Subject: AC servo motor with a flange for our robot joint

We build joints for a large robot maker and need an AC servo motor with a holding brake, an absolute encoder and a flange for our reducer, 20,000 a year. Our customer reopens the price every year. We aim at 210 euros for the first year and 3 % less each year after.

The motor gives 750 W from a 200 V three-phase drive: 2.39 N m at 3,000 rpm without pause, 8.36 N m in peaks of up to 3 seconds, and 6,000 rpm at most. The drive is tuned for a rotor inertia of 1.4 to 1.8 kg cm². The shaft bears 392 N across at half its free length and 147 N along it, either way, for 12,000 hours at 3,000 rpm. Without power the brake holds 3.8 N m. It must open on 24 V less 10 %, also when hot. Position and turn count must survive a power cut; the drive supplies 5 V and a battery.

The reducer has an 80 H7 bore, a face 120 mm across and twelve M5 threads on a 100 mm circle, in four groups of three, 22.5° apart. Its input gear is 45 mm across, and the shaft must end 11 mm past its face. The same motor also goes, without the reducer, into machines with the usual 80 mm square face: pilot 70 h7 x 3, four M5 on 90 mm, shaft 19 h6 x 35 with a 6 mm key.

Behind that square face we have 140 mm, and 100 mm from the motor's underside to the top of its cable outlets. Both leads run forward. The limit is 3.8 kg with the reducer flange.

Air reaches 40 °C, and the joint cools like a 250 x 250 x 6 mm aluminium plate. There is grease at the reducer. We need IP65, except at the plugs and the shaft.

You are a motor works. Your largest press gives 250 tonnes, and final assembly is by hand.

# The design

## What the joint asks of the shaft

2.39 N m at 3,000 rpm is 750 W. The peak is 3.5 times that.

The bearings sit 97 mm apart, and 392 N acts 27 mm ahead of the front one. The front bearing therefore carries 392 x 124 / 97 = 501 N and the rear one 109 N. Axial load is 147 N plus 50 N from the rear bearing's wave washer.

A 6004 (9.4 kN) in front sees 0.56 x 501 + 1.8 x 197, or about 635 N. (9,400 / 635)³ million turns is about 18,000 hours at 3,000 rpm. It is fixed both ways, between shoulders and circlips. The 6002 behind slides in its bore, because the aluminium housing outgrows the steel shaft by 97 x 0.00001 x 80 K = 0.08 mm.

At the shaft's circlip groove, 19 mm across, bending is 392 x 21 / 673 = 12 MPa before the notch. Four times that in the notch is about 49 MPa; C45 bears some 250 in rotating bending. Bearings and standard faces set the diameters, not strength.

## Main choices

| Question | Chosen | Rejected, and why |
|---|---|---|
| Two mounting faces | Motor with the 80 mm face, plus a bolted adapter | One casting with a 120 mm flange: it doesn't fit the other machines |
| Stator | Twelve separate teeth, wound in the open | Closed ring: its slots open only 2.8 mm, and a 2.5 mm needle lane takes 10 of the 34 mm² for each coil side |
| Brake's place | Between rotor and rear bearing | Behind the bearing: lining dust beside the optical disc, and a hub on less than 15 mm of shaft |
| Encoder board | On metal posts on the rear housing | On the plastic case: its movement would add to the reading gap |

## Copper, magnets and heat

Each tooth carries 50 turns of 0.7 mm wire: 19 mm² of copper in 34 mm² of slot. Four coils in series make a phase of 200 turns. At about 0.111 m a turn and 0.0448 ohm/m that is 0.99 ohm. At an estimated 3.4 A the copper loses 3 x 3.4² x 0.99 x 1.39 = 48 W hot.

The rotor is 48.2 mm across in a 49 mm bore, so the gap is 0.4 mm. Ten poles and twelve slots cog every 6°. Two magnet rows set 3° apart cancel the main part of that. At 6,000 rpm a 5.4 g magnet pulls outward with about 47 N; on 244 mm² of bond that is 0.2 MPa, where hot epoxy bears several, and the glass band helps.

A steel balance ring takes the correcting cuts and adds ½ x 0.052 kg x (22.5² + 10²) mm² = 0.16 kg cm² of inertia.

The stator is potted, then the housing is shrunk over it, 0.09 mm tight. At 110 °C about 0.025 mm remains. Even with the thinnest wall all round, that grips with roughly 1.1 MPa and holds about 44 N m against the 8.36 N m peak. But a 74 H7 bore can be 0.03 mm wider, which leaves no grip at that heat: housings and stators must be paired by size to keep the 0.09 mm. The same joint carries the heat out.

## A brake that opens on a weak supply

Nine springs are compressed by 3.65 mm at about 9 N/mm, which gives 33 N each and 300 N in all. With two lining faces at 23.7 mm and friction of 0.35, the brake holds 0.35 x 2 x 300 x 0.0237 = 5.0 N m.

The gap is 0.15 mm. Three collars set it, ground to the measured disc and armature. Hot and on 21.6 V, I estimate that the coil still opens the brake at 0.29 mm, which leaves 0.14 mm for wear.

The iron body is pressed from powder. Its face of 3,317 mm² at 600 MPa needs about 200 tonnes. The 250-tonne press would stop at about 75 mm across.

## Reading the angle

A reflective chip under the board reads a 40 mm glass disc from 1.5 mm and tolerates 0.25 mm either way. A shim in steps of 0.05 mm under the disc's hub takes up the stacked tolerances. A ring magnet serves the turn count, which the battery is to keep alive; the sensor and counter for it aren't in the model yet.

## The reducer side

The shaft is 35 mm long and must end 11 mm past the reducer's face, so the adapter is 24 mm deep: a 14 mm boss and a 10 mm disc. The boss stays just under 2 mm clear of the reducer's M5 heads, and the radius at its foot 0.4 mm. The 50 mm bore passes the 45 mm gear. An O-ring under the motor's pilot, squeezed from 2 to 1.6 mm, keeps grease from leaking out between motor and adapter, and a lip seal on the shaft keeps it out of the motor. The adapter's face on the reducer has no seal yet and needs an O-ring or liquid gasket.

## Materials and processes at 20,000 a year

| Pieces | Material | Process, and what it asks |
|---|---|---|
| Both housings | aluminium A380 | Die-cast with 0.5° draft outside; seats turned |
| Adapter | aluminium 6061-T6 | Turned, boss milled, drilled |
| Stator and rotor sheets | M400-50A, 0.5 mm | Stamped |
| Insulators, outlets, encoder case | PBT-GF30 | Moulded |
| Slot liners | PEN film, class F | Cut and folded |
| Shaft | steel C45 | Turned, seal track hardened, seats ground |
| Brake body, brake hub | sintered steel | Pressed to shape, working faces ground |
| Armature, fixed plate | steel DC01 | Stamped, ground flat, zinc-plated |
| Friction disc | bakelite lining | Hot-pressed, faced |
| Lid | steel DC01 | Drawn, painted |

The price aim decides the two castings instead of milled housings, and the pressed brake body instead of a turned one. Bearings, seals, magnets, encoder chip, code disc and plugs are bought.

## Leads that hands can connect

Phases and brake have separate plugs, so 24 V stays off the phase board. Both reach through one window under the power outlet and stand 3.3 mm out of it, where fingers can grip them. The earth core is the longest, so it parts last. Behind each outlet's wall a crimp ring takes the pull on the lead.

## Order of assembly and service

1. Wind the teeth, close the ring, add the phase board and pot it. Drop it into the housing at 220 °C.
2. Fit the front bearing, its shim and circlip.
3. Balance the rotor. Slide the brake on its hub and press on the rear bearing by its inner ring, with the shaft's end on an anvil.
4. Press the shaft into the front bearing, whose inner ring is backed by a sleeve. Neither press force passes through balls.
5. Slide on the rear housing, bolt it, and screw the brake to it from the rear.
6. Connect the power lead, fit the encoder, store its pole angle on a test stand, and add the adapter.

For service, lid, encoder and brake screws come off from the rear. Without its screws the brake no longer holds the arm, so the arm must be propped and the motor taken off the joint first. The pole angle must be stored again afterwards.

## Check against the brief

| Target | Verdict |
|---|---|
| 2.39 N m, 6,000 rpm | To be tested; at top speed the drive must weaken the field |
| 8.36 N m peak | To be tested. A 36 mm stack would give about 7.7 N m when hot, 8 % too little; the 40 mm one gives 7.7 x 40 / 36 = 8.6 N m, estimated. The hot peak must be measured, as that is barely enough, and the drive must be checked for the induced voltage at 6,000 rpm, a ninth more than with 36 mm |
| Inertia 1.4 to 1.8 kg cm² | To be tested; 1.75 estimated, near the upper limit. The stack's share is about 1.33; a thinner balance ring can take some of the total back |
| 12,000 h with shaft loads | Bearings met: about 18,000 h, calculated; their grease and the shaft seal to be tested |
| Brake holds 3.8 N m | Met: 5.0 N m at friction 0.35, the lining's least |
| Opens on 21.6 V hot | To be tested |
| Position kept without power | Not shown: the encoder board must first get its turn sensor and counter, then be tested |
| Both mounting faces | Met: pilot 70 h7 x 3, four holes on 90 mm, shaft 19 h6 x 35, 6 mm key; adapter with 80 h7 spigot, 120 mm face, twelve holes on 100 mm |
| 140 mm long, 100 mm high | Met: 130.5 and 90.6 mm, or 98 mm high with the encoder lead over the power outlet |
| Both leads forward | Met, though both must rise over the reducer flange. The encoder outlet points along the axis, as a lead that left at 60° to it would still have to bend forward; the 5.5 mm lead passes over the power outlet, within the 9.4 mm of height left |
| 3.8 kg | To be weighed; 3.5 kg estimated |
| 40 °C air, IP65 | To be tested, once the adapter's face on the reducer has its seal |
| 250-tonne press | Met: about 200 tonnes |
| 210 euros | Not costed, nor is the 3 % less each year; served by castings, pressed iron and open winding. Both need a costed parts list |

Weak spots, all still open:

- The winding is estimated at 122 °C, and there is no temperature sensor. PET liners, good for about 130 °C, would leave only 8 K; the PEN ones are good for 155 °C but dearer. A 3-second peak at 13.3 A adds about 730 W x 3 s / 88 J/K = 25 K, so they too keep only 8 K. The drive's overload trip must be set from a heat test with such peaks.
- The housing wall over the steel stack is 1.65 mm at the flutes. The shrink fit stretches it by 86 MPa on average and more there, so it needs a test. First the stress there must be worked out against A380's yield of about 160 MPa, and the flutes made shallower if it comes near.
- The brake has about 1° of play on its hub; the buyer must say whether the joint allows it.
- The brake must be guided in within about 2°, so that its socket clears the power socket; this needs a jig.
- The power outlet blocks a straight driver on the reducer's top three screws, which need a short key.

design.py (build123d, millimetres) builds the pieces and their assembly, and ends with product, the parts list, where each made piece names the folder of its shop programs. Its other words: bodies: what moves as one, the first standing still; joins: how the copies of a body hold; joints: a tree, each at 0 in the pose drawn; after: joints that move first; stops: copies that meet at the end of a range; springs: their two ends; cables: drawn only; order: each copy with the way it comes from, and how far; show: about six seconds of the product at work; part_of: the larger machine; yearly: how many are made in a year; spec: the ratings, loads, sizes and flows of such a product; drives: what moves each axis; tools: tool points with their payload. Part 1 of 3:

FILE: design.py
"""AC servo motor, 80 mm frame, 750 W, 200 V, with holding brake, absolute encoder and a robot joint's adapter.

The motor's own frame: z runs along the shaft from the mounting face to the rear, y points to the cable outlets.
"""
import math

from build123d import *


ON_Z0 = (Align.CENTER, Align.CENTER, Align.MIN)
UNDER_Z0 = (Align.CENTER, Align.CENTER, Align.MAX)
OVER, ON_TOP = Rot(180, 0, 0), Rot(-90, 0, 0)
LEAD_IN = 0.5
CAST_R = 0.6  # in the floors of cast pockets

# ---- Frame
FRAME = 80
FRAME_CORNER_R = 5
FLUTE_AT = 25.5  # from the middle of a flat to the wall of the corner flute
FLUTE_R = 7.5
FLUTE_EDGE_R = 3
DRAFT = 0.5  # of the outside, all the way from the flange to the lid
SEAM_Z = 74
REAR_Z = 113
TIE_AT, TIE_HOLE = (20.5, 34.8), 4.5  # one of four tie bolts
SHORT_SCREW_AT = (-20.5, 34.8)  # one of two, through the ears of the encoder case
LONG_SCREW_AT = (34.7, 21.5)  # one of two, through its whole height

# ---- Standard face of an 80 mm servo motor: pilot 70 h7, four holes on 90, shaft 19 h6 x 35
FLANGE_T = 8
FLANGE_ROOT_R = 1
PILOT_D, PILOT_H, PILOT_PLAY = 70, 3, 0.02
BOLT_CIRCLE, BOLT_HOLE = 90, 6
OUTPUT_D, OUTPUT_L = 19, 35

# ---- Adapter
ADAPTER_D, ADAPTER_T = 120, 10
BOSS_D, BOSS_H, BOSS_BLEND_R, BOSS_ROOT_R = 87, 14, 8, 1.5
ADAPTER_HOLE, ADAPTER_SINK, ADAPTER_CIRCLE, ADAPTER_STEP = 5.5, 6.3, 100, 22.5
RECESS_D, ADAPTER_RECESS = 70.06, 4.6  # 70 F8 for the motor's pilot
ADAPTER_RING = (66, 2)  # O-ring under the pilot, against the reducer's grease
ADAPTER_BORE = 50  # room for the reducer's input gear
ADAPTER_SPIGOT_D, ADAPTER_SPIGOT_H = 80, 3  # 80 h7 into the reducer
ADAPTER_TAP_DEPTH = 13

# ---- Inside of the stator housing
SEAL_OD, SEAL_W = 35, 5
WEB_HOLE = 33
FRONT_BEARING = (20, 42, 12)  # 6004
FRONT_BEARING_Z = 3.5
BORE_CLIP_T, BORE_CLIP_GROOVE, BORE_CLIP_SLOT = 1.75, 44.5, 1.85  # DIN 472
SHIM_BORE, SHIM_T = 36, 0.3  # chosen in steps of 0.05 to take up the outer ring's end play
FRONT_BOSS_D, FRONT_BOSS_Z = 48, 18.7  # its end is faced, as the magnets run past it
FRONT_FLOOR_Z, FRONT_WALL_R = 11.5, 1
FRONT_RIBS = (6, 2.5, 6.5)  # count, width, height: they brace the boss
FRONT_RECESS = (42, 63, 3.5)  # inner and outer diameter, depth
CORE_D, CORE_DRAFT = 71.7, 1  # the cast bore at the stator's shoulder
STATOR_BORE, STATOR_LEAD = 74, (74.9, 1.2)  # mouth and length of the lead-in, which is wider than the O-ring
TIE_TAP_DEPTH = 10
PIN_DRAFT, FRONT_PIN = 1.5, (5, 14)  # cored holes in the lobes: diameter, depth
SEAT_Y, SEAT_W, SEAT_FROM_Z, SEAT_R = 39.2, 35, 51.5, 2  # the milled seat of the power outlet
WINDOW, WINDOW_R, WINDOW_Z = (20.6, 4.8), 1.5, 68.6
EARTH_AT, EARTH_TURN = (-6.8, 61.2), 5  # x, z, and where the lug points
OUTLET_TAP_DEPTH = 3.3
DOWEL_TIGHT = 0.015  # m6 in a reamed hole
STATOR_PIN, STATOR_PIN_Z, STATOR_PIN_Y = (2.5, 4), 57, 36.2  # under the outlet: its tip runs in the groove of the top segment
SEAM_DOWEL, SEAM_DOWEL_IN, SEAM_DOWEL_AT = (2.5, 8), 5, (15.3, -36.8)  # diameter and length; depth in the stator housing

# ---- Stator: twelve segments
SLOTS = 12
HALF_SLOT = 180 / SLOTS
SHEET, SHEETS = 0.5, 80  # stacked to height, within half a sheet
STACK = SHEET * SHEETS
STACK_Z = 19.5
COIL_Z, STACK_END = STACK_Z + STACK / 2, STACK_Z + STACK
STATOR_D, STATOR_ID = 74.09, 49  # the housing is shrunk on at 220 C, and is still 0.025 tight at 110 C
YOKE_X, TOOTH_W, NECK_X = 33, 6.5, 25.5
TIP_X, TIP_W = 24.9, 10
SLOT_R = 0.4
RIB_AT, RIB_R, RIB_PLAY = 35.6, 0.6, 0.03
BACK_GROOVE = (2.55, 36.1)  # for the pin that clocks the stator: width, floor
PEG_X, PEG_HOLE, PEG_D, PEG_L = 34.1, 1.6, 1.5, 2
LINER_T, LINER_OVER, LINER_PLAY = 0.2, 0.9, 0.04
SADDLE_H, SADDLE_R = 1.4, 0.5
INSULATOR_H, INSULATOR_FOOT, INSULATOR_W, INSULATOR_WALL = 6, 1, 16.4, 1.2
INSULATOR_IN_X, INSULATOR_IN_W, INSULATOR_OUT_X, INSULATOR_GAP = 24.6, 12.4, 35.2, 5
RESIN_WINDOW = 4.2
PIN_BOSS_D, PIN_D, PIN_HEAD_D, PIN_HEAD_H = 2.2, 1.4, 2.4, 0.5
COIL_END, WIRE_D = 5.7, 0.7  # 50 turns lie in layers of 9, 8, 9, 8, 9, 5 and 2 in the slot, and in six layers at the ends
TAIL_AT, TAIL_OVER = (26.7, 3), 0.5
RING_OD, RING_ID, RING_T = 71.6, 50, 1.2  # the connection board
RING_Z = STACK_END + INSULATOR_H
RING_TOP = RING_Z + RING_T
TAIL_HOLE, PIN_HOLE = 0.9, 1.5
RESIN_BORE, RESIN_D = 49.4, (70.8, 72.8)  # outside, in front and behind
RESIN_Z = (STACK_Z - INSULATOR_H - 1, RING_TOP + 1.3)  # it covers the board's copper and the coils' tails
TOOTH_ANGLES = [90 + 360 / SLOTS * k for k in range(SLOTS)]
# All coils are wound alike. Four in series make a phase: (tooth, 1) is fed at its start, (tooth, -1) at its finish.
PHASES = {"U": [(0, -1), (1, 1), (6, 1), (7, -1)], "V": [(2, 1), (3, -1), (8, -1), (9, 1)], "W": [(11, -1), (10, 1), (4, -1), (5, 1)]}
PINNED = [k for k in range(SLOTS) if k % 4]  # nine pins hold the board

# ---- Sockets under the power outlet: both mouths face the window
MOUTH_Y, PLUG_PROUD = 33, 3.3  # the plugs stand this far out of the seat, for the fingers
POWER_SOCKET, POWER_SOCKET_X, POWER_PITCH = (12, 5, 3.6), -3.6, 3.96  # width, depth, height; surface-mounted
POWER_PINS = {"U": 0, "V": -POWER_PITCH, "W": POWER_PITCH}
BRAKE_SOCKET, BRAKE_SOCKET_X, BRAKE_PITCH = (5.6, 4.5, 2.8), 6.4, 2  # width, depth, height
BRAKE_SOCKET_FOOT = (6.4, 4.4, 0.5, 1)  # it slides into the fixed plate: width of its flanges and of its neck, thickness of each flange
SOCKET_WALL, PLUG_GRIP = 0.5, 0.04

# ---- Rotor: ten poles in two staggered rows
POLES, STAGGER = 10, 3
ROTOR_D, BAND_T = 48.2, 0.2
ROTOR_FLAT, ROTOR_BORE = 20.2, 24
MAGNET_W, MAGNET_EDGE = 12.2, 1.45
NIB_H, NIB_PLAY = 0.6, 0.05
TAB_W, TAB_H = 3.9, 1.3
BALANCE_HOLE, BALANCE_CIRCLE = 3, 32
BALANCE_RING = (20, 45, 6)  # bore, outside, thickness: it makes the inertia up to 1.75 kg cm2

# ---- Shaft
JOURNAL_OVER, PRESS = 0.01, 0.03  # k5 under the bearings; ring and brake hub
SEAL_TRACK_D, SEAL_TRACK_Z = 19.9, -3  # within the seal's 20 h11, DIN 3760; the bearing passes over it without touching
SHAFT_CLIP_T, SHAFT_CLIP_GROOVE, SHAFT_CLIP_SLOT = 1.2, 19, 1.3  # DIN 471
ABUTMENT_D, COLLAR_D, COLLAR_Z = 25, 27.5, 17.5
CORE_SEAT_D, CORE_SEAT_END = 23.97, 59.3
CORE_KEYWAY = (4, 1.5, COLLAR_Z)  # width, depth, z of its round end
HUB_Z, HUB_L, HUB_BORE = 66, 10.5, 17
WAIST_D = 16.8
REAR_BEARING = (15, 32, 9)  # 6002
REAR_BEARING_Z = 102
STUB_D, STUB_Z, SHAFT_END_Z = 7.99, 111.2, 115
OUTPUT_KEY = (6, 22, 3.5, -22)  # DIN 6885 A: width, length, depth in the shaft, z of the middle
HUB_KEY = (5, 10, 3, HUB_Z + HUB_L / 2)
KEY_TIGHT = 0.02  # P9
END_THREAD_DEPTH = 10

# ---- Rear housing, from the seam
REAR_L = REAR_Z - SEAM_Z
TIE_POCKET, TIE_POCKET_AT, TIE_POCKET_R = 3.5, (15.5, 30), 3  # depth, inner corner
SPIGOT_D, SPIGOT_L = 73.95, 5.3  # 74 f7 in H7
SPIGOT_RING = (72, 1)  # O-ring
SPIGOT_GROOVE = (72.5, -2.45, 1.35)  # floor, from, width
SPIGOT_NOTCH = (22, -3)  # the plugs pass here, ahead of the O-ring: width, floor
SEAM_DOWEL_HOLE = (2.55, 4)  # diameter, depth
BRAKE_ROOM_D, BRAKE_SEAT = 70, 27.5
BRAKE_PILOT = (68.15, 4)  # diameter, depth
REAR_BOSS_D, REAR_BOSS_H = 37, 1.5  # the encoder case's pilot
REAR_LIP_HOLE = 25
REAR_POCKET = (38.8, 63, 5.2)  # inner and outer diameter, depth
INNER_POCKET = (40, 66.6, 4.4)  # under the brake
SEAM_PIN = (5.6, 26.5)  # cored holes in the lobes without a tie bolt: diameter, depth
RIM_PIN, RIM_PINS_AT = (3, 8), ((-14, 35), (10.5, 35.8))  # cored holes in each side of the end wall's rim, under the case: diameter, depth
REAR_RIBS = (6.5, 3)  # where a screw or dowel stands, and between
SPOT_FACE = (6, 5.5)  # under the heads of the brake's screws: diameter, depth from the rear face
CASE_TAP_DEPTH = 8
WAVE_OD, WAVE_ID, WAVE_T, WAVE_H = 31.6, 26.4, 0.4, 1.6  # as fitted
WAVE_PRESS = 0.3

# ---- Brake: 9 x 33 N on two faces at a radius of 23.7 hold 5 N m with the lining's least friction of 0.35, and 3.8 down to 0.27
BRAKE_D, BRAKE_BORE, BRAKE_BODY_H = 68, 20, 20
BRAKE_GROOVE = (35, 52, 15.5)  # for the coil: inner and outer diameter, depth
BRAKE_CIRCLE, MOUNT_CIRCLE = 60, 57
BRAKE_GAP = 0.15  # the collars are ground to the measured disc and armature, within 0.02; hot, on 21.6 V, it opens up to 0.29
BRAKE_LEAD_ANGLE, BRAKE_LEAD_SLOT = 78, (5, 4)
SPRING_ANGLES = [BRAKE_LEAD_ANGLE + 20 + 40 * k for k in range(9)]
COLLAR_ANGLES = [BRAKE_LEAD_ANGLE + 40 + 120 * k for k in range(3)]
MOUNT_ANGLES = (0, 120, 235)  # uneven, so that the brake fits one way only
SPRING_OD, SPRING_WIRE, SPRING_COILS, SPRING_FREE = 4.5, 0.8, 9, 14.8
SPRING_POCKET_D, SPRING_POCKET = 4.8, 11
BRAKE_TAP_DEPTH = 7
ARMATURE_T, ARMATURE_BORE = 3.8, BRAKE_BORE  # ground from 4
DISC_D, DISC_T, LINING_ID, DISC_RELIEF = 54, 3.5, 40, 0.4
DISC_BOSS, DISC_LEAD = (38, 4.5), 0.8  # the boss round the square hole: diameter, height; the hole's lead-in
PLATE_T, PLATE_BORE = 2.8, 39.5  # ground from 3
HUB_SQUARE, HUB_CORNERS, HUB_PLAY, HUB_KEYWAY_TO = 25, 32, 0.2, 10.8
BRAKE_COLLAR_D, BRAKE_COLLAR_BORE = 5, 3.2
BRAKE_COLLAR_L = BRAKE_GAP + ARMATURE_T + DISC_T
COLLAR_NOTCH, LEAD_NOTCH = 5.25, 5
M3_CLEAR, M3_SINK = 3.4, 6.72  # ISO 10642
POTTING = 0.5
POLE_Z = SEAM_Z + BRAKE_SEAT - BRAKE_BODY_H
ARMATURE_Z = POLE_Z - BRAKE_GAP - ARMATURE_T
DISC_Z = ARMATURE_Z - DISC_T
PLATE_Z = DISC_Z - PLATE_T

# ---- Encoder case and lid
CASE_H, EAR_T = 12.5, 4
EAR_POCKET_AT, EAR_POCKET_R, EAR_EDGE_R = (-17, 29.8), 3, 1.5
TIE_RELIEF = 2
LID_T, LID_Z = 1, REAR_Z + CASE_H
LID_CORNERS = [(-38.3, 24, 2), (-28, 24, 4), (-24.5, 29.3, 2), (-16.5, 29.3, 3), (-16.5, 38.3, 2), (23.5, 38.3, 1.5),
               (24.2, 28.5, 5), (30, 23.5, 3), (30.5, 17, 3), (38.3, 16.5, 1.5)]  # one half
DOME_FOOT_D, DOME_TOP_D, DOME_H, DOME_FOOT_R, DOME_TOP_R = 56, 45, 4, 3, 7
LID_SCREW_AT, LID_HOLE = (-13.6, 35.2), 2.4
CASE_ID, CASE_FLOOR, CASE_RING_D, CASE_SKIN = 63, 2, 70, 37.3
CASE_RING = (65, 1.5)  # O-ring
LID_RING = (64.5, 2)  # sponge, soft enough for a thin lid on two screws
GROOVE_W, CASE_GROOVE, LID_GROOVE = 2, 1.2, 1.35  # width and depths
CASE_POCKETS = {0: (12.5, 22.5), 90: (-17, 22.5), 180: (-10, 22.5), 270: (-17, 22.5)}  # along each flat
CASE_CORE_D, CASE_CORE_AT = 2.8, (30, 20.6)  # cored holes beside the long screws and under the lid's screws
CASE_SEAT_Y, CASE_SEAT_W = 38.7, 24.6  # under the signal outlet
CASE_WINDOW, CASE_WINDOW_Z = (10.6, 4), 7.4
TAPPING_PILOT = 1.75

# ---- Encoder: a reflective chip under the board reads the disc; the board stands on the rear housing, clear of the case
POST_CIRCLE, POST_ANGLES, POST_HOLE, POST_ROOM = 53, (30, 150, 270), 3.2, 7
POST_M, POST_PITCH, POST_L, POST_AF, POST_STUD, POST_DEPTH = 3, 0.5, 8, 5.5, 6, 6  # stand-offs
BOARD_DOWEL, BOARD_DOWEL_IN, BOARD_DOWEL_ANGLES = (2.5, 14), 4, (210, 330)  # diameter and length; depth in the housing
BOARD_DOWEL_HOLE, BOARD_DOWEL_ROOM = 2.55, 3.5
TRACK_R = 16.7  # 512 lines at the chip's pitch of 0.205
OPTO_CHIP = (5, 0.9)  # its window lies 1.5 over the disc; it reads within 0.25 of that and 0.5 across
CODE_DISC = (14.1, 40, 1)  # bore, outside, thickness; the bore leaves room to centre the track
ENCODER_HUB_D, ENCODER_HUB_L, ENCODER_FLANGE = 14, 8.5, (22, 4.6, 6.1)  # the flange: diameter, from, to
ENCODER_HUB_BORE = 8
HUB_SHIM = (8, 14, 0.3)  # bore, outside, thickness; chosen in steps of 0.05 to set the disc's gap to the chip
ENCODER_HUB_Z = STUB_Z + HUB_SHIM[2]
ENCODER_WEB = (3.8, 5.5)  # under the screw's head: from, to
TURN_MAGNET = (8, 12, 3)  # bore, outside, thickness
ENCODER_BOARD_D, BOARD_T, ENCODER_BOARD_Z = 61, 1.6, REAR_Z + POST_L
BOARD_NOTCH = (12, 23.5, 1)  # for the lead: width, floor, corner radius
ENCODER_SOCKET, ENCODER_MOUTH_Y, ENCODER_PITCH = (9, 4.4, 2.9), 16, 1  # on the lid's side of the board
ENCODER_PLUG_L = 3
ENCODER_PINS = ["+5V", "GND", "BAT+", "BAT-", "PS+", "PS-", "SHIELD"]

# ---- Outlets: z starts above the rim, y points to the flange
RIM_H = 0.8  # the screws clamp the rim on its seat, and the gasket lies in a rebate inside it
GASKET_W, GASKET_PLAY, BEAD_W = 1, 0.1, 0.8
POWER_GASKET, SIGNAL_GASKET = (0.8, 0.25), (1.5, 0.4)  # height as fitted, and of the bead that is squeezed flat
POWER_W, POWER_L, POWER_H, POWER_Z = 34, 21.5, 10.6, 62.5
POWER_SHOULDER, POWER_TOP_W = 7, 25
POWER_ROOF = [(-1, POWER_H), (-4, 10.1), (-POWER_L / 2, 7.4)]
POWER_SCREWS = [(side * 13.6, y) for side in (-1, 1) for y in (5, -7.5)]
POWER_SCREW_HOLE, POWER_SCREW_SEAT, POWER_SCREW_WELL = 2.4, 4.6, 4.8
POWER_ROOM = (21.2, -8.7, 7.7)  # width, from, to
OUTLET_WALL = 1.5
POWER_LEAD_D, BUSH_D, BUSH_LIP, POWER_LEAD_H = 7.1, 8, (9.4, 1), 5
BUSH_L, POWER_GRIP = 3.3, (3, 0.4, 6.2)  # the crimp ring behind the bush: length, wall, reach of its ears
SIGNAL_W, SIGNAL_Z = 24, 119.2
SIGNAL_PROFILE = [(6, 0), (5.8, 9), (5, 9.8), (-1, 9.8), (-2.5, 9.2), (-2.6, 8.8), (-3.8, 7.8), (-3.9, 7.4), (-4.3, 6.7), (-6, 0)]  # two fine steps on its back
SIGNAL_SHOULDER, SIGNAL_TOP_W = 5.5, 22.4
SIGNAL_SCREWS = [(side * 8.8, 2.6) for side in (-1, 1)]
SIGNAL_SCREW_HOLE, SIGNAL_SCREW_SEAT = 2.5, 7.5
SIGNAL_ROOM = [(4, 0), (3.4, 1.2), (3.35, 8.1), (1.2, 8.1), (0, 6.8), (-3, 6), (-3.8, 0)]
SIGNAL_ROOM_W = (11.2, 20)  # at the screws, and behind them
SIGNAL_LEAD_D, SIGNAL_LEAD_AT, SIGNAL_LEAD_LEAN = 5.5, (6, 4.8), 90  # it leaves along the axis
SIGNAL_HOLE = (6.4, 2.9)  # diameter, depth
SIGNAL_BUSH = (2.4, 2.7)  # length, depth of its inner end
SIGNAL_GRIP = (2, 0.3, 5)

# ---- Standard parts
BALL = 0.14  # a ball's radius, as a part of the bearing's outside less its bore
TAG_D, TAG_T, TAG_L, TAG_BARREL = 6, 0.8, 11, (1.6, 5)  # the earth lug, DIN 46234: ring, thickness, reach, bore and length of its barrel
LARGE_LOCK_T, FLAT_WASHER_T, LOCK_WASHER_T, TOOTHED_T = 1.2, 0.5, 1, 0.4

# ---- Plugs at the ends of the leads: width, height and length of the tail and of the hood
POWER_PLUG = ((11.5, 8.4, 7), (12.5, 10, 10.5))
SIGNAL_PLUG = ((9, 8, 11), (10.6, 9.4, 9))
POWER_CONTACTS = [(x, y) for y in (-1.9, 1.9) for x in (-3.6, 0, 3.6)]
SIGNAL_CONTACTS = [(x, y) for y in (-1.6, 1.6) for x in (-3, -1, 1, 3)]


def polar(radius, angle):
    return radius * math.cos(math.radians(angle)), radius * math.sin(math.radians(angle))


def turned(point, angle):
    (x, y), (c, s) = point, polar(1, angle)
    return x * c - y * s, x * s + y * c


def around(point, count):
    return [turned(point, 360 / count * k) for k in range(count)]


def on_circle(diameter, angles):
    return [polar(diameter / 2, angle) for angle in angles]


def slope(height, degrees):
    return height * math.tan(math.radians(degrees))


def rounded(corners):
    """A flat outline through corners (x, y, radius)."""
    with BuildSketch(mode=Mode.PRIVATE) as outline:
        Polygon(*[corner[:2] for corner in corners], align=None)
        for x, y, radius in corners:
            if radius:
                fillet(outline.vertices().sort_by_distance((x, y, 0))[0], radius)
    return outline.sketch


def drafted(outline, height, angle, radius=0):
    """The outline drawn out along z by height, its sides leaning in by angle, its far edge rounded."""
    with BuildPart(mode=Mode.PRIVATE) as body:
        extrude(outline, abs(height), dir=(0, 0, math.copysign(1, height)))
        sides = [face for face in body.faces() if abs(face.normal_at().Z) < 0.5]
        draft(sides, Plane(outline.center(), z_dir=(0, 0, height)), angle)
        if radius:
            fillet(body.faces().sort_by(Axis.Z)[-1 if height > 0 else 0].edges(), radius)
    return body.part


def lathed(points):
    """The half section through points (diameter, z), ready to revolve."""
    with BuildSketch(Plane.XZ, mode=Mode.PRIVATE) as section:
        Polygon(*[(d / 2, z) for d, z in points], align=None)
    return section.sketch


def cored(points):
    """The half section between the axis and a line through points (diameter, z)."""
    return lathed([(0, points[0][1]), *points, (0, points[-1][1])])


def fluted(z):
    """The motor's outline at z."""
    less = slope(z, DRAFT)
    half, flute = FRAME / 2 - less, FLUTE_AT - less
    corner = [(half, flute, FLUTE_EDGE_R - less), (flute, flute, FLUTE_R + less), (flute, half, FLUTE_EDGE_R - less)]
    return rounded([(*turned((x, y), 90 * k), r) for k in range(4) for x, y, r in corner])


def corner_pocket(at, radius, way, angle):
    """A pocket that opens outward from its inner corner."""
    x, y = at
    corners = [(x, y, radius), (x + way * 20, y, 0), (x + way * 20, y + 20, 0), (x, y + 20, 0)][::way]
    return rounded([(*turned((u, v), angle), r) for u, v, r in corners])


def ribbed_pockets(inner, outer, ribs):
    """The rooms that ribs (width, angle) leave of a ring."""
    with BuildSketch(mode=Mode.PRIVATE) as pockets:
        Circle(outer / 2)
        Circle(inner / 2, mode=Mode.SUBTRACT)
        for width, angle in ribs:
            with PolarLocations(outer / 2, 1, angle):
                Rectangle(outer, width, mode=Mode.SUBTRACT)
        fillet(pockets.vertices(), 2)
    return pockets.faces()


BOLTS = on_circle(BOLT_CIRCLE, range(45, 360, 90))
TIES = around(TIE_AT, 4)
LOBES = TIES + [(y, x) for x, y in TIES]
SHORT_SCREWS, LONG_SCREWS, LID_SCREWS = around(SHORT_SCREW_AT, 2), around(LONG_SCREW_AT, 2), around(LID_SCREW_AT, 2)
ADAPTER_HOLES = on_circle(ADAPTER_CIRCLE, [90 * k + ADAPTER_STEP * i for k in range(4) for i in (-1, 0, 1)])
POSTS = on_circle(POST_CIRCLE, POST_ANGLES)
BOARD_DOWELS = on_circle(POST_CIRCLE, BOARD_DOWEL_ANGLES)
MOUNTS = on_circle(MOUNT_CIRCLE, MOUNT_ANGLES)
TAILS = [turned((TAIL_AT[0], side * TAIL_AT[1]), angle) for angle in TOOTH_ANGLES for side in (-1, 1)]
BOARD_PINS = [polar(PEG_X, TOOTH_ANGLES[k]) for k in PINNED]
LID_OUTLINE = [(*turned((x, y), angle), r) for angle in (0, 180) for x, y, r in LID_CORNERS][::-1]
SHIM_Z = FRONT_BEARING_Z + FRONT_BEARING[2]
BORE_CLIP_Z = SHIM_Z + SHIM_T + BORE_CLIP_T - BORE_CLIP_SLOT  # where the groove begins
WAVE_Z = REAR_BEARING_Z + REAR_BEARING[2]


def top(y):
    """A plane on the motor's top: its x is the motor's, its y points to the flange."""
    return Plane((0, y, 0), x_dir=(1, 0, 0), z_dir=(0, 1, 0))


# ---------------------------------------------------------------- Housings
def boss_outline():
    with BuildSketch(mode=Mode.PRIVATE) as outline:
        RectangleRounded(FRAME, FRAME, FRAME_CORNER_R)
        Circle(BOSS_D / 2)
        fillet([v for v in outline.vertices() if abs(math.hypot(v.X, v.Y) - BOSS_D / 2) < 0.01 and min(abs(v.X), abs(v.Y)) > 1], BOSS_BLEND_R)
    return outline.sketch


DISC_FRONT = -BOSS_H - ADAPTER_T
ADAPTER_NOSE = DISC_FRONT - ADAPTER_SPIGOT_H
ADAPTER_OUTSIDE = [(ADAPTER_SPIGOT_D - 2 * LEAD_IN, ADAPTER_NOSE), (ADAPTER_SPIGOT_D, ADAPTER_NOSE + LEAD_IN), (ADAPTER_SPIGOT_D, DISC_FRONT),
                   (ADAPTER_D - 2 * LEAD_IN, DISC_FRONT), (ADAPTER_D, DISC_FRONT + LEAD_IN), (ADAPTER_D, -BOSS_H - LEAD_IN), (ADAPTER_D - 2 * LEAD_IN, -BOSS_H)]
ADAPTER_INSIDE = [(ADAPTER_BORE + 2 * LEAD_IN, ADAPTER_NOSE), (ADAPTER_BORE, ADAPTER_NOSE + LEAD_IN), (ADAPTER_BORE, -ADAPTER_RECESS),
                  (RECESS_D, -ADAPTER_RECESS), (RECESS_D, -LEAD_IN), (RECESS_D + 2 * LEAD_IN, 0)]


def make_adapter():
    with BuildPart() as adapter:
        revolve(cored(ADAPTER_OUTSIDE), Axis.Z)
        extrude(boss_outline(), -BOSS_H, dir=(0, 0, 1))
        fillet(adapter.faces().filter_by_position(Axis.Z, -BOSS_H, -BOSS_H)[0].inner_wires()[0].edges(), BOSS_ROOT_R)
        revolve(cored(ADAPTER_INSIDE), Axis.Z, mode=Mode.SUBTRACT)
        with Locations(*[(x, y, -BOSS_H) for x, y in ADAPTER_HOLES]):
            CounterSinkHole(ADAPTER_HOLE / 2, ADAPTER_SINK / 2, counter_sink_angle=90)
        with Locations(*BOLTS):
            Hole(5 / 2, ADAPTER_TAP_DEPTH)  # M5
    return adapter.part


def flange_outline():
    return rounded([(*xy, FRAME_CORNER_R) for xy in around((FRAME / 2, FRAME / 2), 4)])


def core_pins(places, d, z_from, z_to):
    """Tapered holes that take the heavy metal out of the lobes."""
    with BuildPart(mode=Mode.PRIVATE) as pins:
        with BuildSketch(Plane.XY.offset(z_from)):
            with Locations(*places):
                Circle(d / 2)
        extrude(amount=z_to - z_from, taper=PIN_DRAFT)
    return pins.part


def stator_housing_form():
    """The outside as it is cast: flange and fluted body."""
    with BuildPart(mode=Mode.PRIVATE) as form:
        Box(FRAME + 10, FRAME + 10, FLANGE_T, align=ON_Z0)
        add(drafted(fluted(0), SEAM_Z, DRAFT))
        fillet(form.faces().filter_by_position(Axis.Z, FLANGE_T, FLANGE_T)[0].inner_wires()[0].edges(), FLANGE_ROOT_R)
        add(drafted(flange_outline(), SEAM_Z, DRAFT), mode=Mode.INTERSECT)
    return form.part


def winding_floor():
    """The inner and outer radius at the top of the front ribs, between the drafted boss and the drafted bore."""
    return FRONT_BOSS_D / 2 + slope(FRONT_BOSS_Z - FRONT_FLOOR_Z, CORE_DRAFT), CORE_D / 2 - slope(STACK_Z - FRONT_FLOOR_Z, CORE_DRAFT)


def winding_room(to_z, stock=0):
    """The cast room round the front bearing's boss, as a half section; stock stays on the boss's end."""
    floor_in, floor_out = winding_floor()
    boss_r, boss_z = FRONT_BOSS_D / 2 - slope(stock, CORE_DRAFT), FRONT_BOSS_Z + stock
    return Plane.XZ * rounded([(boss_r, boss_z, 0), (floor_in, FRONT_FLOOR_Z, CAST_R), (floor_out, FRONT_FLOOR_Z, CAST_R),
                               (CORE_D / 2 + slope(to_z - STACK_Z, CORE_DRAFT), to_z, 0), (0, to_z, 0), (0, boss_z, 0)])


def front_pockets():
    count, width, depth = FRONT_RIBS
    floor_in, floor_out = winding_floor()
    pockets = ribbed_pockets(2 * floor_in + 1.4, 2 * floor_out - 1.4, [(width, angle) for angle in range(0, 360, 360 // count)])
    return [drafted(Pos(0, 0, FRONT_FLOOR_Z) * pocket, -depth, 2.5, FRONT_WALL_R) for pocket in pockets]


def front_recess():
    inner, outer, deep = FRONT_RECESS
    lean, floor = slope(deep + 1, 8), deep - PILOT_H
    return Plane.XZ * rounded([(inner / 2, -PILOT_H - 1, 0), (outer / 2, -PILOT_H - 1, 0), (outer / 2 - lean, floor, 1), (inner / 2 + lean, floor, 1)])


PILOT = [(PILOT_D - 2 * LEAD_IN, -PILOT_H), (PILOT_D - PILOT_PLAY, LEAD_IN - PILOT_H), (PILOT_D - PILOT_PLAY, 0)]
SEAL_SEAT = [(SEAL_OD + 2 * LEAD_IN, -PILOT_H), (SEAL_OD, LEAD_IN - PILOT_H), (SEAL_OD, SEAL_W - PILOT_H), (WEB_HOLE, SEAL_W - PILOT_H),
             (WEB_HOLE, FRONT_BEARING_Z)]
BEARING_SEAT = [(FRONT_BEARING[1] + 2 * LEAD_IN, FRONT_BOSS_Z), (FRONT_BEARING[1], FRONT_BOSS_Z - LEAD_IN), (FRONT_BEARING[1], FRONT_BEARING_Z)]
STATOR_SEAT = [(STATOR_LEAD[0], SEAM_Z), (STATOR_BORE, SEAM_Z - STATOR_LEAD[1]), (STATOR_BORE, STACK_Z)]


def make_stator_housing():
    with BuildPart() as housing:
        add(stator_housing_form())
        revolve(cored(PILOT), Axis.Z)
        revolve(front_recess(), Axis.Z, mode=Mode.SUBTRACT)
        revolve(winding_room(SEAM_Z), Axis.Z, mode=Mode.SUBTRACT)
        add(front_pockets(), mode=Mode.SUBTRACT)
        add(core_pins(LOBES, FRONT_PIN[0], -1, FRONT_PIN[1]), mode=Mode.SUBTRACT)
        for seat in (SEAL_SEAT, BEARING_SEAT, STATOR_SEAT, [(BORE_CLIP_GROOVE, BORE_CLIP_Z), (BORE_CLIP_GROOVE, BORE_CLIP_Z + BORE_CLIP_SLOT)]):
            revolve(cored(seat), Axis.Z, mode=Mode.SUBTRACT)
        with Locations(*BOLTS):
            Cylinder(BOLT_HOLE / 2, FLANGE_T, align=ON_Z0, mode=Mode.SUBTRACT)
        with Locations(*[(x, y, SEAM_Z) for x, y in TIES]):
            Hole(4 / 2, TIE_TAP_DEPTH)  # M4
        with Locations((*SEAM_DOWEL_AT, SEAM_Z)):
            Hole((SEAM_DOWEL[0] - DOWEL_TIGHT) / 2, SEAM_DOWEL_IN + 0.5)
        with BuildSketch(top(SEAT_Y)):
            with Locations((0, -SEAT_FROM_Z)):
                RectangleRounded(SEAT_W, 30, SEAT_R, align=(Align.CENTER, Align.MAX))
        extrude(amount=2, mode=Mode.SUBTRACT)
        with BuildSketch(top(SEAT_Y)):
            with Locations((0, -WINDOW_Z)):
                RectangleRounded(*WINDOW, WINDOW_R)
            with Locations((EARTH_AT[0], -EARTH_AT[1])):
                Circle(3 / 2)  # M3 for the earth lug
            with Locations((0, -STATOR_PIN_Z)):
                Circle((STATOR_PIN[0] - DOWEL_TIGHT) / 2)
        extrude(amount=-5, mode=Mode.SUBTRACT)
        with BuildSketch(top(SEAT_Y)):
            with Locations(*[(x, y - POWER_Z) for x, y in POWER_SCREWS]):
                Circle(2 / 2)  # M2
        extrude(amount=-OUTLET_TAP_DEPTH, mode=Mode.SUBTRACT)
    return housing.part


INNER_RIB_PLAN = [(width, angle + turn) for width, turn in zip(REAR_RIBS, (0, 60)) for angle in MOUNT_ANGLES]
REAR_RIB_PLAN = [(REAR_RIBS[0], angle) for angle in POST_ANGLES + BOARD_DOWEL_ANGLES] + [(REAR_RIBS[1], 90)]


def rear_housing_form(stock=0):
    """The outside as it is cast: the fluted body, with pockets for the tie bolts' heads and a ribbed end wall."""
    cuts = [(corner_pocket(TIE_POCKET_AT, TIE_POCKET_R, 1, angle), TIE_POCKET, 3, 0.5) for angle in range(0, 360, 90)]
    cuts += [(pocket, REAR_POCKET[2], 4, CAST_R) for pocket in ribbed_pockets(*REAR_POCKET[:2], REAR_RIB_PLAN)]
    with BuildPart(mode=Mode.PRIVATE) as form:
        add(drafted(fluted(SEAM_Z), REAR_L + stock, DRAFT))
        for outline, depth, angle, radius in cuts:
            add(drafted(Pos(0, 0, REAR_L + stock) * outline, -depth - stock, angle, radius), mode=Mode.SUBTRACT)
        add(core_pins([xy for pin in RIM_PINS_AT for xy in around(pin, 4)], RIM_PIN[0], REAR_L + 1, REAR_L - RIM_PIN[1]), mode=Mode.SUBTRACT)
    return form.part


def rear_housing_cores():
    """What the die forms from the seam's side and no tool cuts: pockets under the brake and holes in four lobes."""
    inner, outer, depth = INNER_POCKET
    pockets = [drafted(Pos(0, 0, BRAKE_SEAT - 1) * pocket, depth + 1, 4, CAST_R) for pocket in ribbed_pockets(inner, outer, INNER_RIB_PLAN)]
    return [*pockets, core_pins(LOBES[4:], SEAM_PIN[0], -1, SEAM_PIN[1])]


def rear_housing_bore():
    """(diameter, z) from the spigot's mouth through the brake's room and the bearing's seat."""
    c, bore, lip = LEAD_IN, REAR_BEARING[1] + 0.02, WAVE_Z + WAVE_H - SEAM_Z  # the bearing slides in it
    pilot, step = BRAKE_PILOT[0], BRAKE_SEAT - BRAKE_PILOT[1]
    return [(BRAKE_ROOM_D + 0.6, -SPIGOT_L), (BRAKE_ROOM_D, 0.3 - SPIGOT_L), (BRAKE_ROOM_D, step - 1), (pilot, step), (pilot, BRAKE_SEAT),
            (bore + 2 * c, BRAKE_SEAT), (bore, BRAKE_SEAT + c), (bore, lip), (REAR_LIP_HOLE, lip), (REAR_LIP_HOLE, REAR_L + REAR_BOSS_H)]


def make_rear_housing():
    c, tail = LEAD_IN, REAR_L + REAR_BOSS_H
    floor, groove, wide = SPIGOT_GROOVE
    with BuildPart() as housing:
        add(rear_housing_form())
        add(rear_housing_cores(), mode=Mode.SUBTRACT)
        revolve(lathed([(0, -SPIGOT_L), (SPIGOT_D - 0.6, -SPIGOT_L), (SPIGOT_D, 0.3 - SPIGOT_L), (SPIGOT_D, groove), (floor, groove), (floor, groove + wide),
                        (SPIGOT_D, groove + wide), (SPIGOT_D, 0), (0, 0)]), Axis.Z)
        revolve(lathed([(0, REAR_L), (REAR_BOSS_D, REAR_L), (REAR_BOSS_D, tail - c), (REAR_BOSS_D - 2 * c, tail), (0, tail)]), Axis.Z)
        revolve(cored(rear_housing_bore()), Axis.Z, mode=Mode.SUBTRACT)
        with Locations(*TIES):
            Cylinder(TIE_HOLE / 2, REAR_L, align=ON_Z0, mode=Mode.SUBTRACT)
        with Locations((0, SPIGOT_D / 2, SPIGOT_NOTCH[1])):
            Box(SPIGOT_NOTCH[0], SPIGOT_NOTCH[0], SPIGOT_L, align=UNDER_Z0, mode=Mode.SUBTRACT)
        with Locations(SEAM_DOWEL_AT):
            Cylinder(SEAM_DOWEL_HOLE[0] / 2, SEAM_DOWEL_HOLE[1], align=ON_Z0, mode=Mode.SUBTRACT)
        with Locations(*[(x, y, REAR_L) for x, y in MOUNTS]):
            CounterBoreHole(M3_CLEAR / 2, SPOT_FACE[0] / 2, SPOT_FACE[1], REAR_L - BRAKE_SEAT)
        with Locations(*[(x, y, REAR_L) for x, y in POSTS]):
            Hole(3 / 2, REAR_L - BRAKE_SEAT)  # M3
        with Locations(*[(x, y, REAR_L) for x, y in BOARD_DOWELS]):
            Hole((BOARD_DOWEL[0] - DOWEL_TIGHT) / 2, BOARD_DOWEL_IN + 0.5)
        with Locations(*[(x, y, REAR_L) for x, y in SHORT_SCREWS + LONG_SCREWS]):
            Hole(3 / 2, CASE_TAP_DEPTH)  # M3
    return housing.part


# ---------------------------------------------------------------- Stator: x runs out along the tooth
def make_stator_lamination():
    edge = lambda x, side: (x, side * slope(x, HALF_SLOT), 0)
    flank = lambda side: [(NECK_X - 3, side * TIP_W / 2, 0), (TIP_X, side * TIP_W / 2, 0), (NECK_X, side * TOOTH_W / 2, 0),
                          (YOKE_X, side * TOOTH_W / 2, SLOT_R), edge(YOKE_X, side), edge(STATOR_D / 2 + 1, side)]
    with BuildPart() as lamination:
        with BuildSketch():
            add(rounded(flank(-1) + flank(1)[::-1]))
            Circle(STATOR_D / 2, mode=Mode.INTERSECT)
            Circle(STATOR_ID / 2, mode=Mode.SUBTRACT)
            with Locations(polar(RIB_AT, HALF_SLOT)):
                Circle(RIB_R)  # the rib, which keys into the next segment
            with Locations(polar(RIB_AT, -HALF_SLOT)):
                Circle(RIB_R + RIB_PLAY, mode=Mode.SUBTRACT)
            with Locations((PEG_X, 0)):
                Circle(PEG_HOLE / 2, mode=Mode.SUBTRACT)
            with Locations((BACK_GROOVE[1], 0)):
                RectangleRounded(4, BACK_GROOVE[0], 0.25, align=(Align.MIN, Align.CENTER), mode=Mode.SUBTRACT)
        extrude(amount=SHEET)
    return lamination.part


def slot_middle(x, back):
    """The y at x of a line that runs back from the middle of the slot."""
    return slope(x, HALF_SLOT) - back / math.cos(math.radians(HALF_SLOT))


def liner_line(depth):
    """(x, y, radius) along the liner, depth in from its outer face: over the tooth's shoe, along tooth and yoke, and back down the middle of the slot."""
    shoe, flank, yoke, r = NECK_X + depth, TOOTH_W / 2 + depth, YOKE_X - depth, SLOT_R - depth
    back = LINER_PLAY + depth
    end = NECK_X + LINER_T + LINER_PLAY + depth * math.sin(math.radians(HALF_SLOT))
    return [(shoe, slot_middle(NECK_X, LINER_PLAY), 0), (shoe, flank, r), (yoke, flank, r), (yoke, slot_middle(yoke, back), r), (end, slot_middle(end, back), 0)]


def make_slot_liner():
    """It closes round the coil's side: its flap stands open while the coil is wound, and then lies between the phases."""
    with BuildPart() as liner:
        with BuildSketch():
            add(rounded(liner_line(0) + liner_line(LINER_T)[::-1]))
        extrude(amount=STACK / 2 + LINER_OVER, both=True)
    return liner.part


def make_insulator():
    middle, half = (NECK_X + YOKE_X) / 2, INSULATOR_W / 2
    with BuildPart() as insulator:
        with Locations((middle, 0)):
            Box(YOKE_X - NECK_X + 1, TOOTH_W, SADDLE_H, align=ON_Z0)
        fillet(insulator.edges().filter_by(Axis.X).group_by(Axis.Z)[-1], SADDLE_R)
        with BuildSketch():
            Polygon((YOKE_X, -half), (INSULATOR_OUT_X - 1, -half), (INSULATOR_OUT_X, -3), (INSULATOR_OUT_X, 3), (INSULATOR_OUT_X - 1, half), (YOKE_X, half),
                    align=None)
        extrude(amount=INSULATOR_FOOT)
        with BuildSketch():  # the coil's inner support, its two outer ones, and the post under the board
            with Locations(((INSULATOR_IN_X + NECK_X) / 2, 0)):
                Rectangle(NECK_X - INSULATOR_IN_X, INSULATOR_IN_W)
            with Locations(*[(YOKE_X + INSULATOR_WALL / 2, side * (half + INSULATOR_GAP / 2) / 2) for side in (-1, 1)]):
                Rectangle(INSULATOR_WALL, half - INSULATOR_GAP / 2)
            with Locations((PEG_X, 0)):
                Circle(PIN_BOSS_D / 2)
        extrude(amount=INSULATOR_H, taper=0.6)
        with Locations((middle, 0)):
            Box(RESIN_WINDOW, RESIN_WINDOW, SADDLE_H, align=ON_Z0, mode=Mode.SUBTRACT)
        with Locations((PEG_X, 0)):
            Cylinder(PEG_D / 2, PEG_L, align=UNDER_Z0)
    return insulator.part


def insulator_with_pin(length):
    with BuildPart(mode=Mode.PRIVATE) as insulator:
        add(make_insulator())
        with Locations((PEG_X, 0, INSULATOR_H)):
            Cylinder(PIN_D / 2, length, align=ON_Z0)
    return insulator.part


def make_pinned_insulator():
    with BuildPart() as insulator:
        add(insulator_with_pin(RING_T))
        with Locations((PEG_X, 0, INSULATOR_H + RING_T)):
            Cylinder(PIN_HEAD_D / 2, PIN_HEAD_H, align=ON_Z0)  # staked hot over the board
    return insulator.part


def make_heat_resin():
    with BuildPart() as resin:
        with Locations(((NECK_X + YOKE_X) / 2, 0)):
            Box(RESIN_WINDOW, RESIN_WINDOW, SADDLE_H, align=ON_Z0)
    return resin.part


def make_coil():
    with BuildPart() as coil:
        for x in (NECK_X + LINER_T, YOKE_X - LINER_T):
            with BuildSketch(Plane.YZ.offset(x)):
                RectangleRounded(2 * slot_middle(x, LINER_PLAY + LINER_T), STACK + 2 * COIL_END, 3.6)
        loft()
        with BuildSketch(Plane.YZ):
            RectangleRounded(TOOTH_W + 2 * LINER_T, STACK + 2 * SADDLE_H, SADDLE_R + LINER_T)
        extrude(amount=YOKE_X, mode=Mode.SUBTRACT)
        chamfer(coil.faces().filter_by(Plane.YZ).edges(), WIRE_D / 3)
        with Locations(*[(TAIL_AT[0], side * TAIL_AT[1], STACK / 2 + COIL_END - 1) for side in (-1, 1)]):
            Cylinder(WIRE_D / 2, 1 + INSULATOR_H - COIL_END + RING_T + TAIL_OVER, align=ON_Z0)  # start and finish
    return coil.part


def make_encapsulation():
    """Resin round the coils and over the connection board. It is cast under vacuum from the open front end, with the board downward in the mould."""
    (front, back), (start, end), core = RESIN_D, RESIN_Z, 2 * (YOKE_X + 1.5)
    section = lathed([(RESIN_BORE, start), (front - 2 * LEAD_IN, start), (front, start + LEAD_IN), (front, STACK_Z), (core, STACK_Z), (core, STACK_END),
                      (back, STACK_END), (back, end), (RESIN_BORE, end)])
    with BuildPart() as resin:
        revolve(Rot(0, 0, HALF_SLOT) * section, Axis.Z)
        with BuildSketch(Plane.XY.offset(STACK_Z)):  # the core
            Circle(STATOR_D / 2)
            RegularPolygon(YOKE_X, SLOTS, major_radius=False, rotation=HALF_SLOT, mode=Mode.SUBTRACT)
            with PolarLocations(0, SLOTS):
                Polygon((STATOR_ID / 2 - 1, -TIP_W / 2), (TIP_X, -TIP_W / 2), (NECK_X, -TOOTH_W / 2), (NECK_X, TOOTH_W / 2), (TIP_X, TIP_W / 2),
                        (STATOR_ID / 2 - 1, TIP_W / 2), align=None)
        extrude(amount=STACK, mode=Mode.SUBTRACT)
        with BuildSketch(Plane.XY.offset(COIL_Z)):  # the teeth and the lined slots, which are full of wire
            RegularPolygon(YOKE_X, SLOTS, major_radius=False, rotation=HALF_SLOT)
            RegularPolygon(NECK_X, SLOTS, major_radius=False, rotation=HALF_SLOT, mode=Mode.SUBTRACT)
        extrude(amount=STACK / 2 + LINER_OVER, both=True, mode=Mode.SUBTRACT)
        for part in (Pos(0, 0, STACK_Z) * OVER * make_insulator(), Pos(0, 0, STACK_END) * make_insulator(), Pos(0, 0, COIL_Z) * make_coil()):
            with PolarLocations(0, SLOTS):
                add(part, mode=Mode.SUBTRACT)
        add(Pos(0, 0, RING_Z) * tube(RING_ID, RING_OD, RING_T), mode=Mode.SUBTRACT)
        with Locations(*[(x, y, RING_TOP) for x, y in BOARD_PINS]):
            Cylinder(PIN_HEAD_D / 2, PIN_HEAD_H, align=ON_Z0, mode=Mode.SUBTRACT)
        with BuildSketch(Plane.XY.offset(RING_TOP)):  # the power socket, and the way to both mouths
            with Locations((POWER_SOCKET_X, MOUTH_Y)):
                Rectangle(*POWER_SOCKET[:2], align=(Align.CENTER, Align.MAX))
            with Locations((0, MOUTH_Y)):
                Rectangle(WINDOW[0], 5, align=(Align.CENTER, Align.MIN))
        extrude(amount=5, mode=Mode.SUBTRACT)
        with Locations((BRAKE_SOCKET_X, MOUTH_Y - BRAKE_SOCKET[1] - 0.5, RING_TOP + 0.5)):  # room for the brake's socket
            Box(BRAKE_SOCKET_FOOT[0] + 1, 10, 5, align=(Align.CENTER, Align.MIN, Align.MIN), mode=Mode.SUBTRACT)
    return resin.solids().sort_by(SortBy.VOLUME)[-1]  # the windows under the coils are full of heat resin


def make_connection_board():
    with BuildPart() as board:
        with BuildSketch():
            Circle(RING_OD / 2)
            Circle(RING_ID / 2, mode=Mode.SUBTRACT)
            with Locations(*TAILS):
                Circle(TAIL_HOLE / 2, mode=Mode.SUBTRACT)
            with Locations(*BOARD_PINS):
                Circle(PIN_HOLE / 2, mode=Mode.SUBTRACT)
        extrude(amount=RING_T)
    return board.part

# ---------------------------------------------------------------- Rotor
def shaft_steps():
    """Each diameter of the shaft, and where it ends."""
    return [(SEAL_TRACK_D, FRONT_BEARING_Z - SHAFT_CLIP_SLOT / 2), (FRONT_BEARING[0] + JOURNAL_OVER, SHIM_Z), (ABUTMENT_D, COLLAR_Z), (COLLAR_D, STACK_Z),
            (CORE_SEAT_D, CORE_SEAT_END), (BALANCE_RING[0] + PRESS, HUB_Z), (HUB_BORE + PRESS, HUB_Z + HUB_L + 1), (WAIST_D, REAR_BEARING_Z),
            (REAR_BEARING[0] + JOURNAL_OVER, STUB_Z), (STUB_D, SHAFT_END_Z)]


def shaft_outline():
    """(diameter, z) from the output end to the encoder's stub, with a lead-in on every seat."""
    steps, c = shaft_steps(), LEAD_IN
    points = [(OUTPUT_D - 2 * c, -OUTPUT_L), (OUTPUT_D, c - OUTPUT_L), (OUTPUT_D, SEAL_TRACK_Z - 1.5), (steps[0][0], SEAL_TRACK_Z)]
    for (d, z), (after, _) in zip(steps, steps[1:] + [(0, 0)]):
        if d in (COLLAR_D, WAIST_D) or after > d:
            points += [(d, z), (after, z)]
        elif d - after < 2 * c:
            points += [(d, z - c), (after, z)]
        else:
            points += [(d, z - c), (d - 2 * c, z), (after, z)]
    return points[:-1]


def make_shaft():
    with BuildPart() as shaft:
        revolve(cored(shaft_outline()), Axis.Z)
        revolve(lathed([(SHAFT_CLIP_GROOVE, FRONT_BEARING_Z - SHAFT_CLIP_SLOT), (COLLAR_D, FRONT_BEARING_Z - SHAFT_CLIP_SLOT), (COLLAR_D, FRONT_BEARING_Z),
                        (SHAFT_CLIP_GROOVE, FRONT_BEARING_Z)]), Axis.Z, mode=Mode.SUBTRACT)
        for d, (width, length, depth, z) in ((OUTPUT_D, OUTPUT_KEY), (HUB_BORE, HUB_KEY)):
            with BuildSketch(top(d / 2 - depth)):
                with Locations((0, -z)):
                    SlotOverall(length, width - KEY_TIGHT, rotation=90)
            extrude(amount=depth + 1, mode=Mode.SUBTRACT)
        width, depth, start = CORE_KEYWAY
        with BuildSketch(top(ROTOR_BORE / 2 - depth)):
            with Locations((0, -(start + CORE_SEAT_END + width) / 2)):
                SlotOverall(CORE_SEAT_END + width - start, width, rotation=90)
        extrude(amount=5, mode=Mode.SUBTRACT)
        with Locations((0, 0, -OUTPUT_L)):
            Cylinder(5 / 2, END_THREAD_DEPTH, align=ON_Z0, mode=Mode.SUBTRACT)  # M5
        with Locations((0, 0, SHAFT_END_Z)):
            Hole(4 / 2, END_THREAD_DEPTH)  # M4
    return shaft.part


def pole_angles(row):
    """The tab points to +y, half the stagger off a pole: the second half of the stack is turned over."""
    return [90 + (STAGGER / 2, -STAGGER / 2)[row] + 360 / POLES * k for k in range(POLES)]


def rotor_outline():
    y = MAGNET_W / 2 + NIB_PLAY
    pole = [(ROTOR_FLAT + NIB_H, -y), (ROTOR_FLAT, -y), (ROTOR_FLAT, y), (ROTOR_FLAT + NIB_H, y)]
    return [turned(point, angle) for angle in pole_angles(0) for point in pole]


def make_rotor_lamination():
    with BuildPart() as lamination:
        with BuildSketch():
            Polygon(*rotor_outline(), align=None)
            Circle(ROTOR_BORE / 2, mode=Mode.SUBTRACT)
            with Locations((0, ROTOR_BORE / 2)):
                Rectangle(TAB_W, 2 * TAB_H)
            with Locations(*on_circle(BALANCE_CIRCLE, pole_angles(0))):
                Circle(BALANCE_HOLE / 2, mode=Mode.SUBTRACT)
        extrude(amount=SHEET)
    return lamination.part


def make_magnet():
    y, edge = MAGNET_W / 2, ROTOR_FLAT + MAGNET_EDGE
    with BuildPart() as magnet:
        with BuildSketch():
            with BuildLine():
                Polyline((edge, y), (ROTOR_FLAT, y), (ROTOR_FLAT, -y), (edge, -y))
                ThreePointArc((edge, -y), (ROTOR_D / 2 - BAND_T, 0), (edge, y))  # crowned against cogging
            make_face()
        extrude(amount=STACK / 2)
    return magnet.part


def tube(bore, outside, length):
    with BuildPart() as ring:
        with BuildSketch():
            Circle(outside / 2)
            Circle(bore / 2, mode=Mode.SUBTRACT)
        extrude(amount=length)
    return ring.part


def make_rotor_band():
    return tube(ROTOR_D - 2 * BAND_T, ROTOR_D, STACK)


def make_balance_ring():
    return tube(*BALANCE_RING)


# ---------------------------------------------------------------- Brake
def brake_section(poles):
    inner, outer, deep = BRAKE_GROOVE
    return lathed([(BRAKE_BORE, poles), (inner, poles), (inner, deep), (outer, deep), (outer, poles), (BRAKE_D, poles), (BRAKE_D, BRAKE_BODY_H),
                   (BRAKE_BORE, BRAKE_BODY_H)])


def make_brake_body():
    with BuildPart() as body:
        revolve(brake_section(0), Axis.Z)
        with Locations(*on_circle(BRAKE_CIRCLE, SPRING_ANGLES)):
            Cylinder(SPRING_POCKET_D / 2, SPRING_POCKET, align=ON_Z0, mode=Mode.SUBTRACT)
        with Locations(*on_circle(BRAKE_CIRCLE, COLLAR_ANGLES)):
            Cylinder(3 / 2, BRAKE_TAP_DEPTH, align=ON_Z0, mode=Mode.SUBTRACT)  # M3
        with Locations(*[(x, y, BRAKE_BODY_H) for x, y in MOUNTS]):
            Hole(3 / 2, BRAKE_TAP_DEPTH)  # M3
        with PolarLocations(BRAKE_CIRCLE / 2, 1, BRAKE_LEAD_ANGLE):
            Box(BRAKE_D - BRAKE_GROOVE[1], *BRAKE_LEAD_SLOT, align=ON_Z0, mode=Mode.SUBTRACT)
    return body.part


def make_brake_coil():
    inner, outer, deep = BRAKE_GROOVE
    return tube(inner + 2 * POTTING, outer - 2 * POTTING, deep - 2 * POTTING)


def make_brake_potting():
    inner, outer, deep = BRAKE_GROOVE
    p = POTTING
    with BuildPart() as potting:
        revolve(lathed([(inner, p), (outer, p), (outer, deep), (outer - 2 * p, deep), (outer - 2 * p, 2 * p), (inner + 2 * p, 2 * p), (inner + 2 * p, deep),
                        (inner, deep)]), Axis.Z)
    return potting.part


def notched_disc(bore, notches):
    """A disc as wide as the brake, with notches (width, angle) that reach in to its screw circle."""
    with BuildSketch(mode=Mode.PRIVATE) as disc:
        Circle(BRAKE_D / 2)
        Circle(bore / 2, mode=Mode.SUBTRACT)
        for width, angle in notches:
            with PolarLocations(BRAKE_CIRCLE / 2 + 5, 1, angle):
                SlotCenterToCenter(10, width, mode=Mode.SUBTRACT)
    return disc.sketch


ARMATURE_NOTCHES = [(LEAD_NOTCH, BRAKE_LEAD_ANGLE)] + [(COLLAR_NOTCH, angle) for angle in COLLAR_ANGLES]


def make_armature():
    with BuildPart() as armature:
        extrude(notched_disc(ARMATURE_BORE, ARMATURE_NOTCHES), ARMATURE_T)
    return armature.part


def plate_outline():
    """A ring with a notch for the brake's socket."""
    with BuildSketch(mode=Mode.PRIVATE) as ring:
        Circle(BRAKE_D / 2)
        Circle(PLATE_BORE / 2, mode=Mode.SUBTRACT)
        with Locations((BRAKE_SOCKET_X, MOUTH_Y - BRAKE_SOCKET[1])):
            RectangleRounded(BRAKE_SOCKET_FOOT[1], 10, 1.5, align=(Align.CENTER, Align.MIN), mode=Mode.SUBTRACT)
    return ring.sketch


def make_fixed_plate():
    with BuildPart() as plate:
        extrude(plate_outline(), PLATE_T)
        with Locations(*[Location((x, y, 0), (180, 0, 0)) for x, y in on_circle(BRAKE_CIRCLE, COLLAR_ANGLES)]):
            CounterSinkHole(M3_CLEAR / 2, M3_SINK / 2, counter_sink_angle=90)
    return plate.part


def hub_square(play):
    with BuildSketch(mode=Mode.PRIVATE) as square:
        Rectangle(HUB_SQUARE + play, HUB_SQUARE + play, rotation=45)
        Circle(HUB_CORNERS / 2 + 2 * play, mode=Mode.INTERSECT)
    return square.sketch


def make_friction_disc():
    r, t, (boss, high) = DISC_RELIEF, DISC_T, DISC_BOSS
    with BuildPart() as disc:
        revolve(cored([(boss - 2 * slope(high, 2), -high), (boss, r), (LINING_ID - 2 * r, r), (LINING_ID, 0), (DISC_D, 0), (DISC_D - 0.15, t), (LINING_ID, t),
                       (LINING_ID - 2 * r, t - r), (boss, t - r)]), Axis.Z)
        add(Pos(0, 0, t - r) * drafted(hub_square(HUB_PLAY - 0.05), r - t - high, -0.5), mode=Mode.SUBTRACT)
        with BuildSketch(Plane.XY.offset(-high)):
            Rectangle(HUB_SQUARE + HUB_PLAY + 2 * DISC_LEAD, HUB_SQUARE + HUB_PLAY + 2 * DISC_LEAD, rotation=45)
            Circle(HUB_CORNERS / 2 + 2 * HUB_PLAY + DISC_LEAD, mode=Mode.INTERSECT)
        extrude(amount=2, taper=30, mode=Mode.SUBTRACT)
    return disc.part


def keyed_bore(d):
    with BuildSketch(mode=Mode.PRIVATE) as bore:
        Circle(d / 2)
        Rectangle(HUB_KEY[0] + 0.05, HUB_KEYWAY_TO, align=(Align.CENTER, Align.MIN))
    return bore.sketch


def make_brake_hub():
    with BuildPart() as hub:
        extrude(hub_square(0), HUB_L - LEAD_IN)
        extrude(Pos(0, 0, HUB_L - LEAD_IN) * hub_square(-0.4), LEAD_IN, taper=45)  # the lead-in ends in a flat, for the punch
        extrude(keyed_bore(HUB_BORE), HUB_L, mode=Mode.SUBTRACT)
    return hub.part


def make_brake_collar():
    return tube(BRAKE_COLLAR_BORE, BRAKE_COLLAR_D, BRAKE_COLLAR_L)


def make_brake_spring():
    return tube(SPRING_OD - 2 * SPRING_WIRE, SPRING_OD, SPRING_POCKET + BRAKE_GAP)


# ---------------------------------------------------------------- Encoder
def case_pockets():
    """The cored rooms between the sealing ring and the skin."""
    with BuildSketch(mode=Mode.PRIVATE) as pockets:
        for angle, (start, end) in CASE_POCKETS.items():
            with Locations(Rot(0, 0, angle) * Pos(start, CASE_SKIN)):
                Rectangle(end - start, 12, align=(Align.MIN, Align.MAX))
        Circle(CASE_RING_D / 2, mode=Mode.SUBTRACT)
        fillet(pockets.vertices(), 0.7)
        for angle in range(45, 360, 90):
            with PolarLocations(CASE_RING_D / 2 + 1.1, 1, angle):
                SlotOverall(6, 1.9, rotation=90)
    return pockets.sketch


def case_seat_cuts():
    """What the slide forms from above: the outlet's seat, the window for the plug, two pilot holes and two cored ones."""
    with BuildPart(mode=Mode.PRIVATE) as cuts:
        with Locations((0, CASE_SEAT_Y, 0)):
            Box(CASE_SEAT_W, 2, CASE_H, align=(Align.CENTER, Align.MIN, Align.MIN))
        with BuildSketch(top(CASE_SEAT_Y)):
            with Locations((0, -CASE_WINDOW_Z)):
                RectangleRounded(*CASE_WINDOW, 0.8)
        extrude(amount=CASE_ID / 2 - 1.5 - CASE_SEAT_Y, taper=1)
        with BuildSketch(top(CASE_SEAT_Y)):
            with Locations(*[(x, y + REAR_Z - SIGNAL_Z) for x, y in SIGNAL_SCREWS]):
                Circle(TAPPING_PILOT / 2)
            with Locations(*[(x, -CASE_WINDOW_Z - 1) for x, _ in SIGNAL_SCREWS]):
                Circle(1)  # cored out
        extrude(amount=-6, taper=0.5)
    return cuts.part


def ring_groove(ring, z_from, z_to):
    inner, outer = sum(ring) - GROOVE_W, sum(ring) + GROOVE_W
    return lathed([(inner, z_from), (outer, z_from), (outer, z_to), (inner, z_to)])


def moulded_holes(places, d, z, depth):
    with BuildPart(mode=Mode.PRIVATE) as pins:
        with BuildSketch(Plane.XY.offset(z)):
            with Locations(*places):
                Circle(d / 2)
        extrude(amount=depth, taper=0.5)
    return pins.part
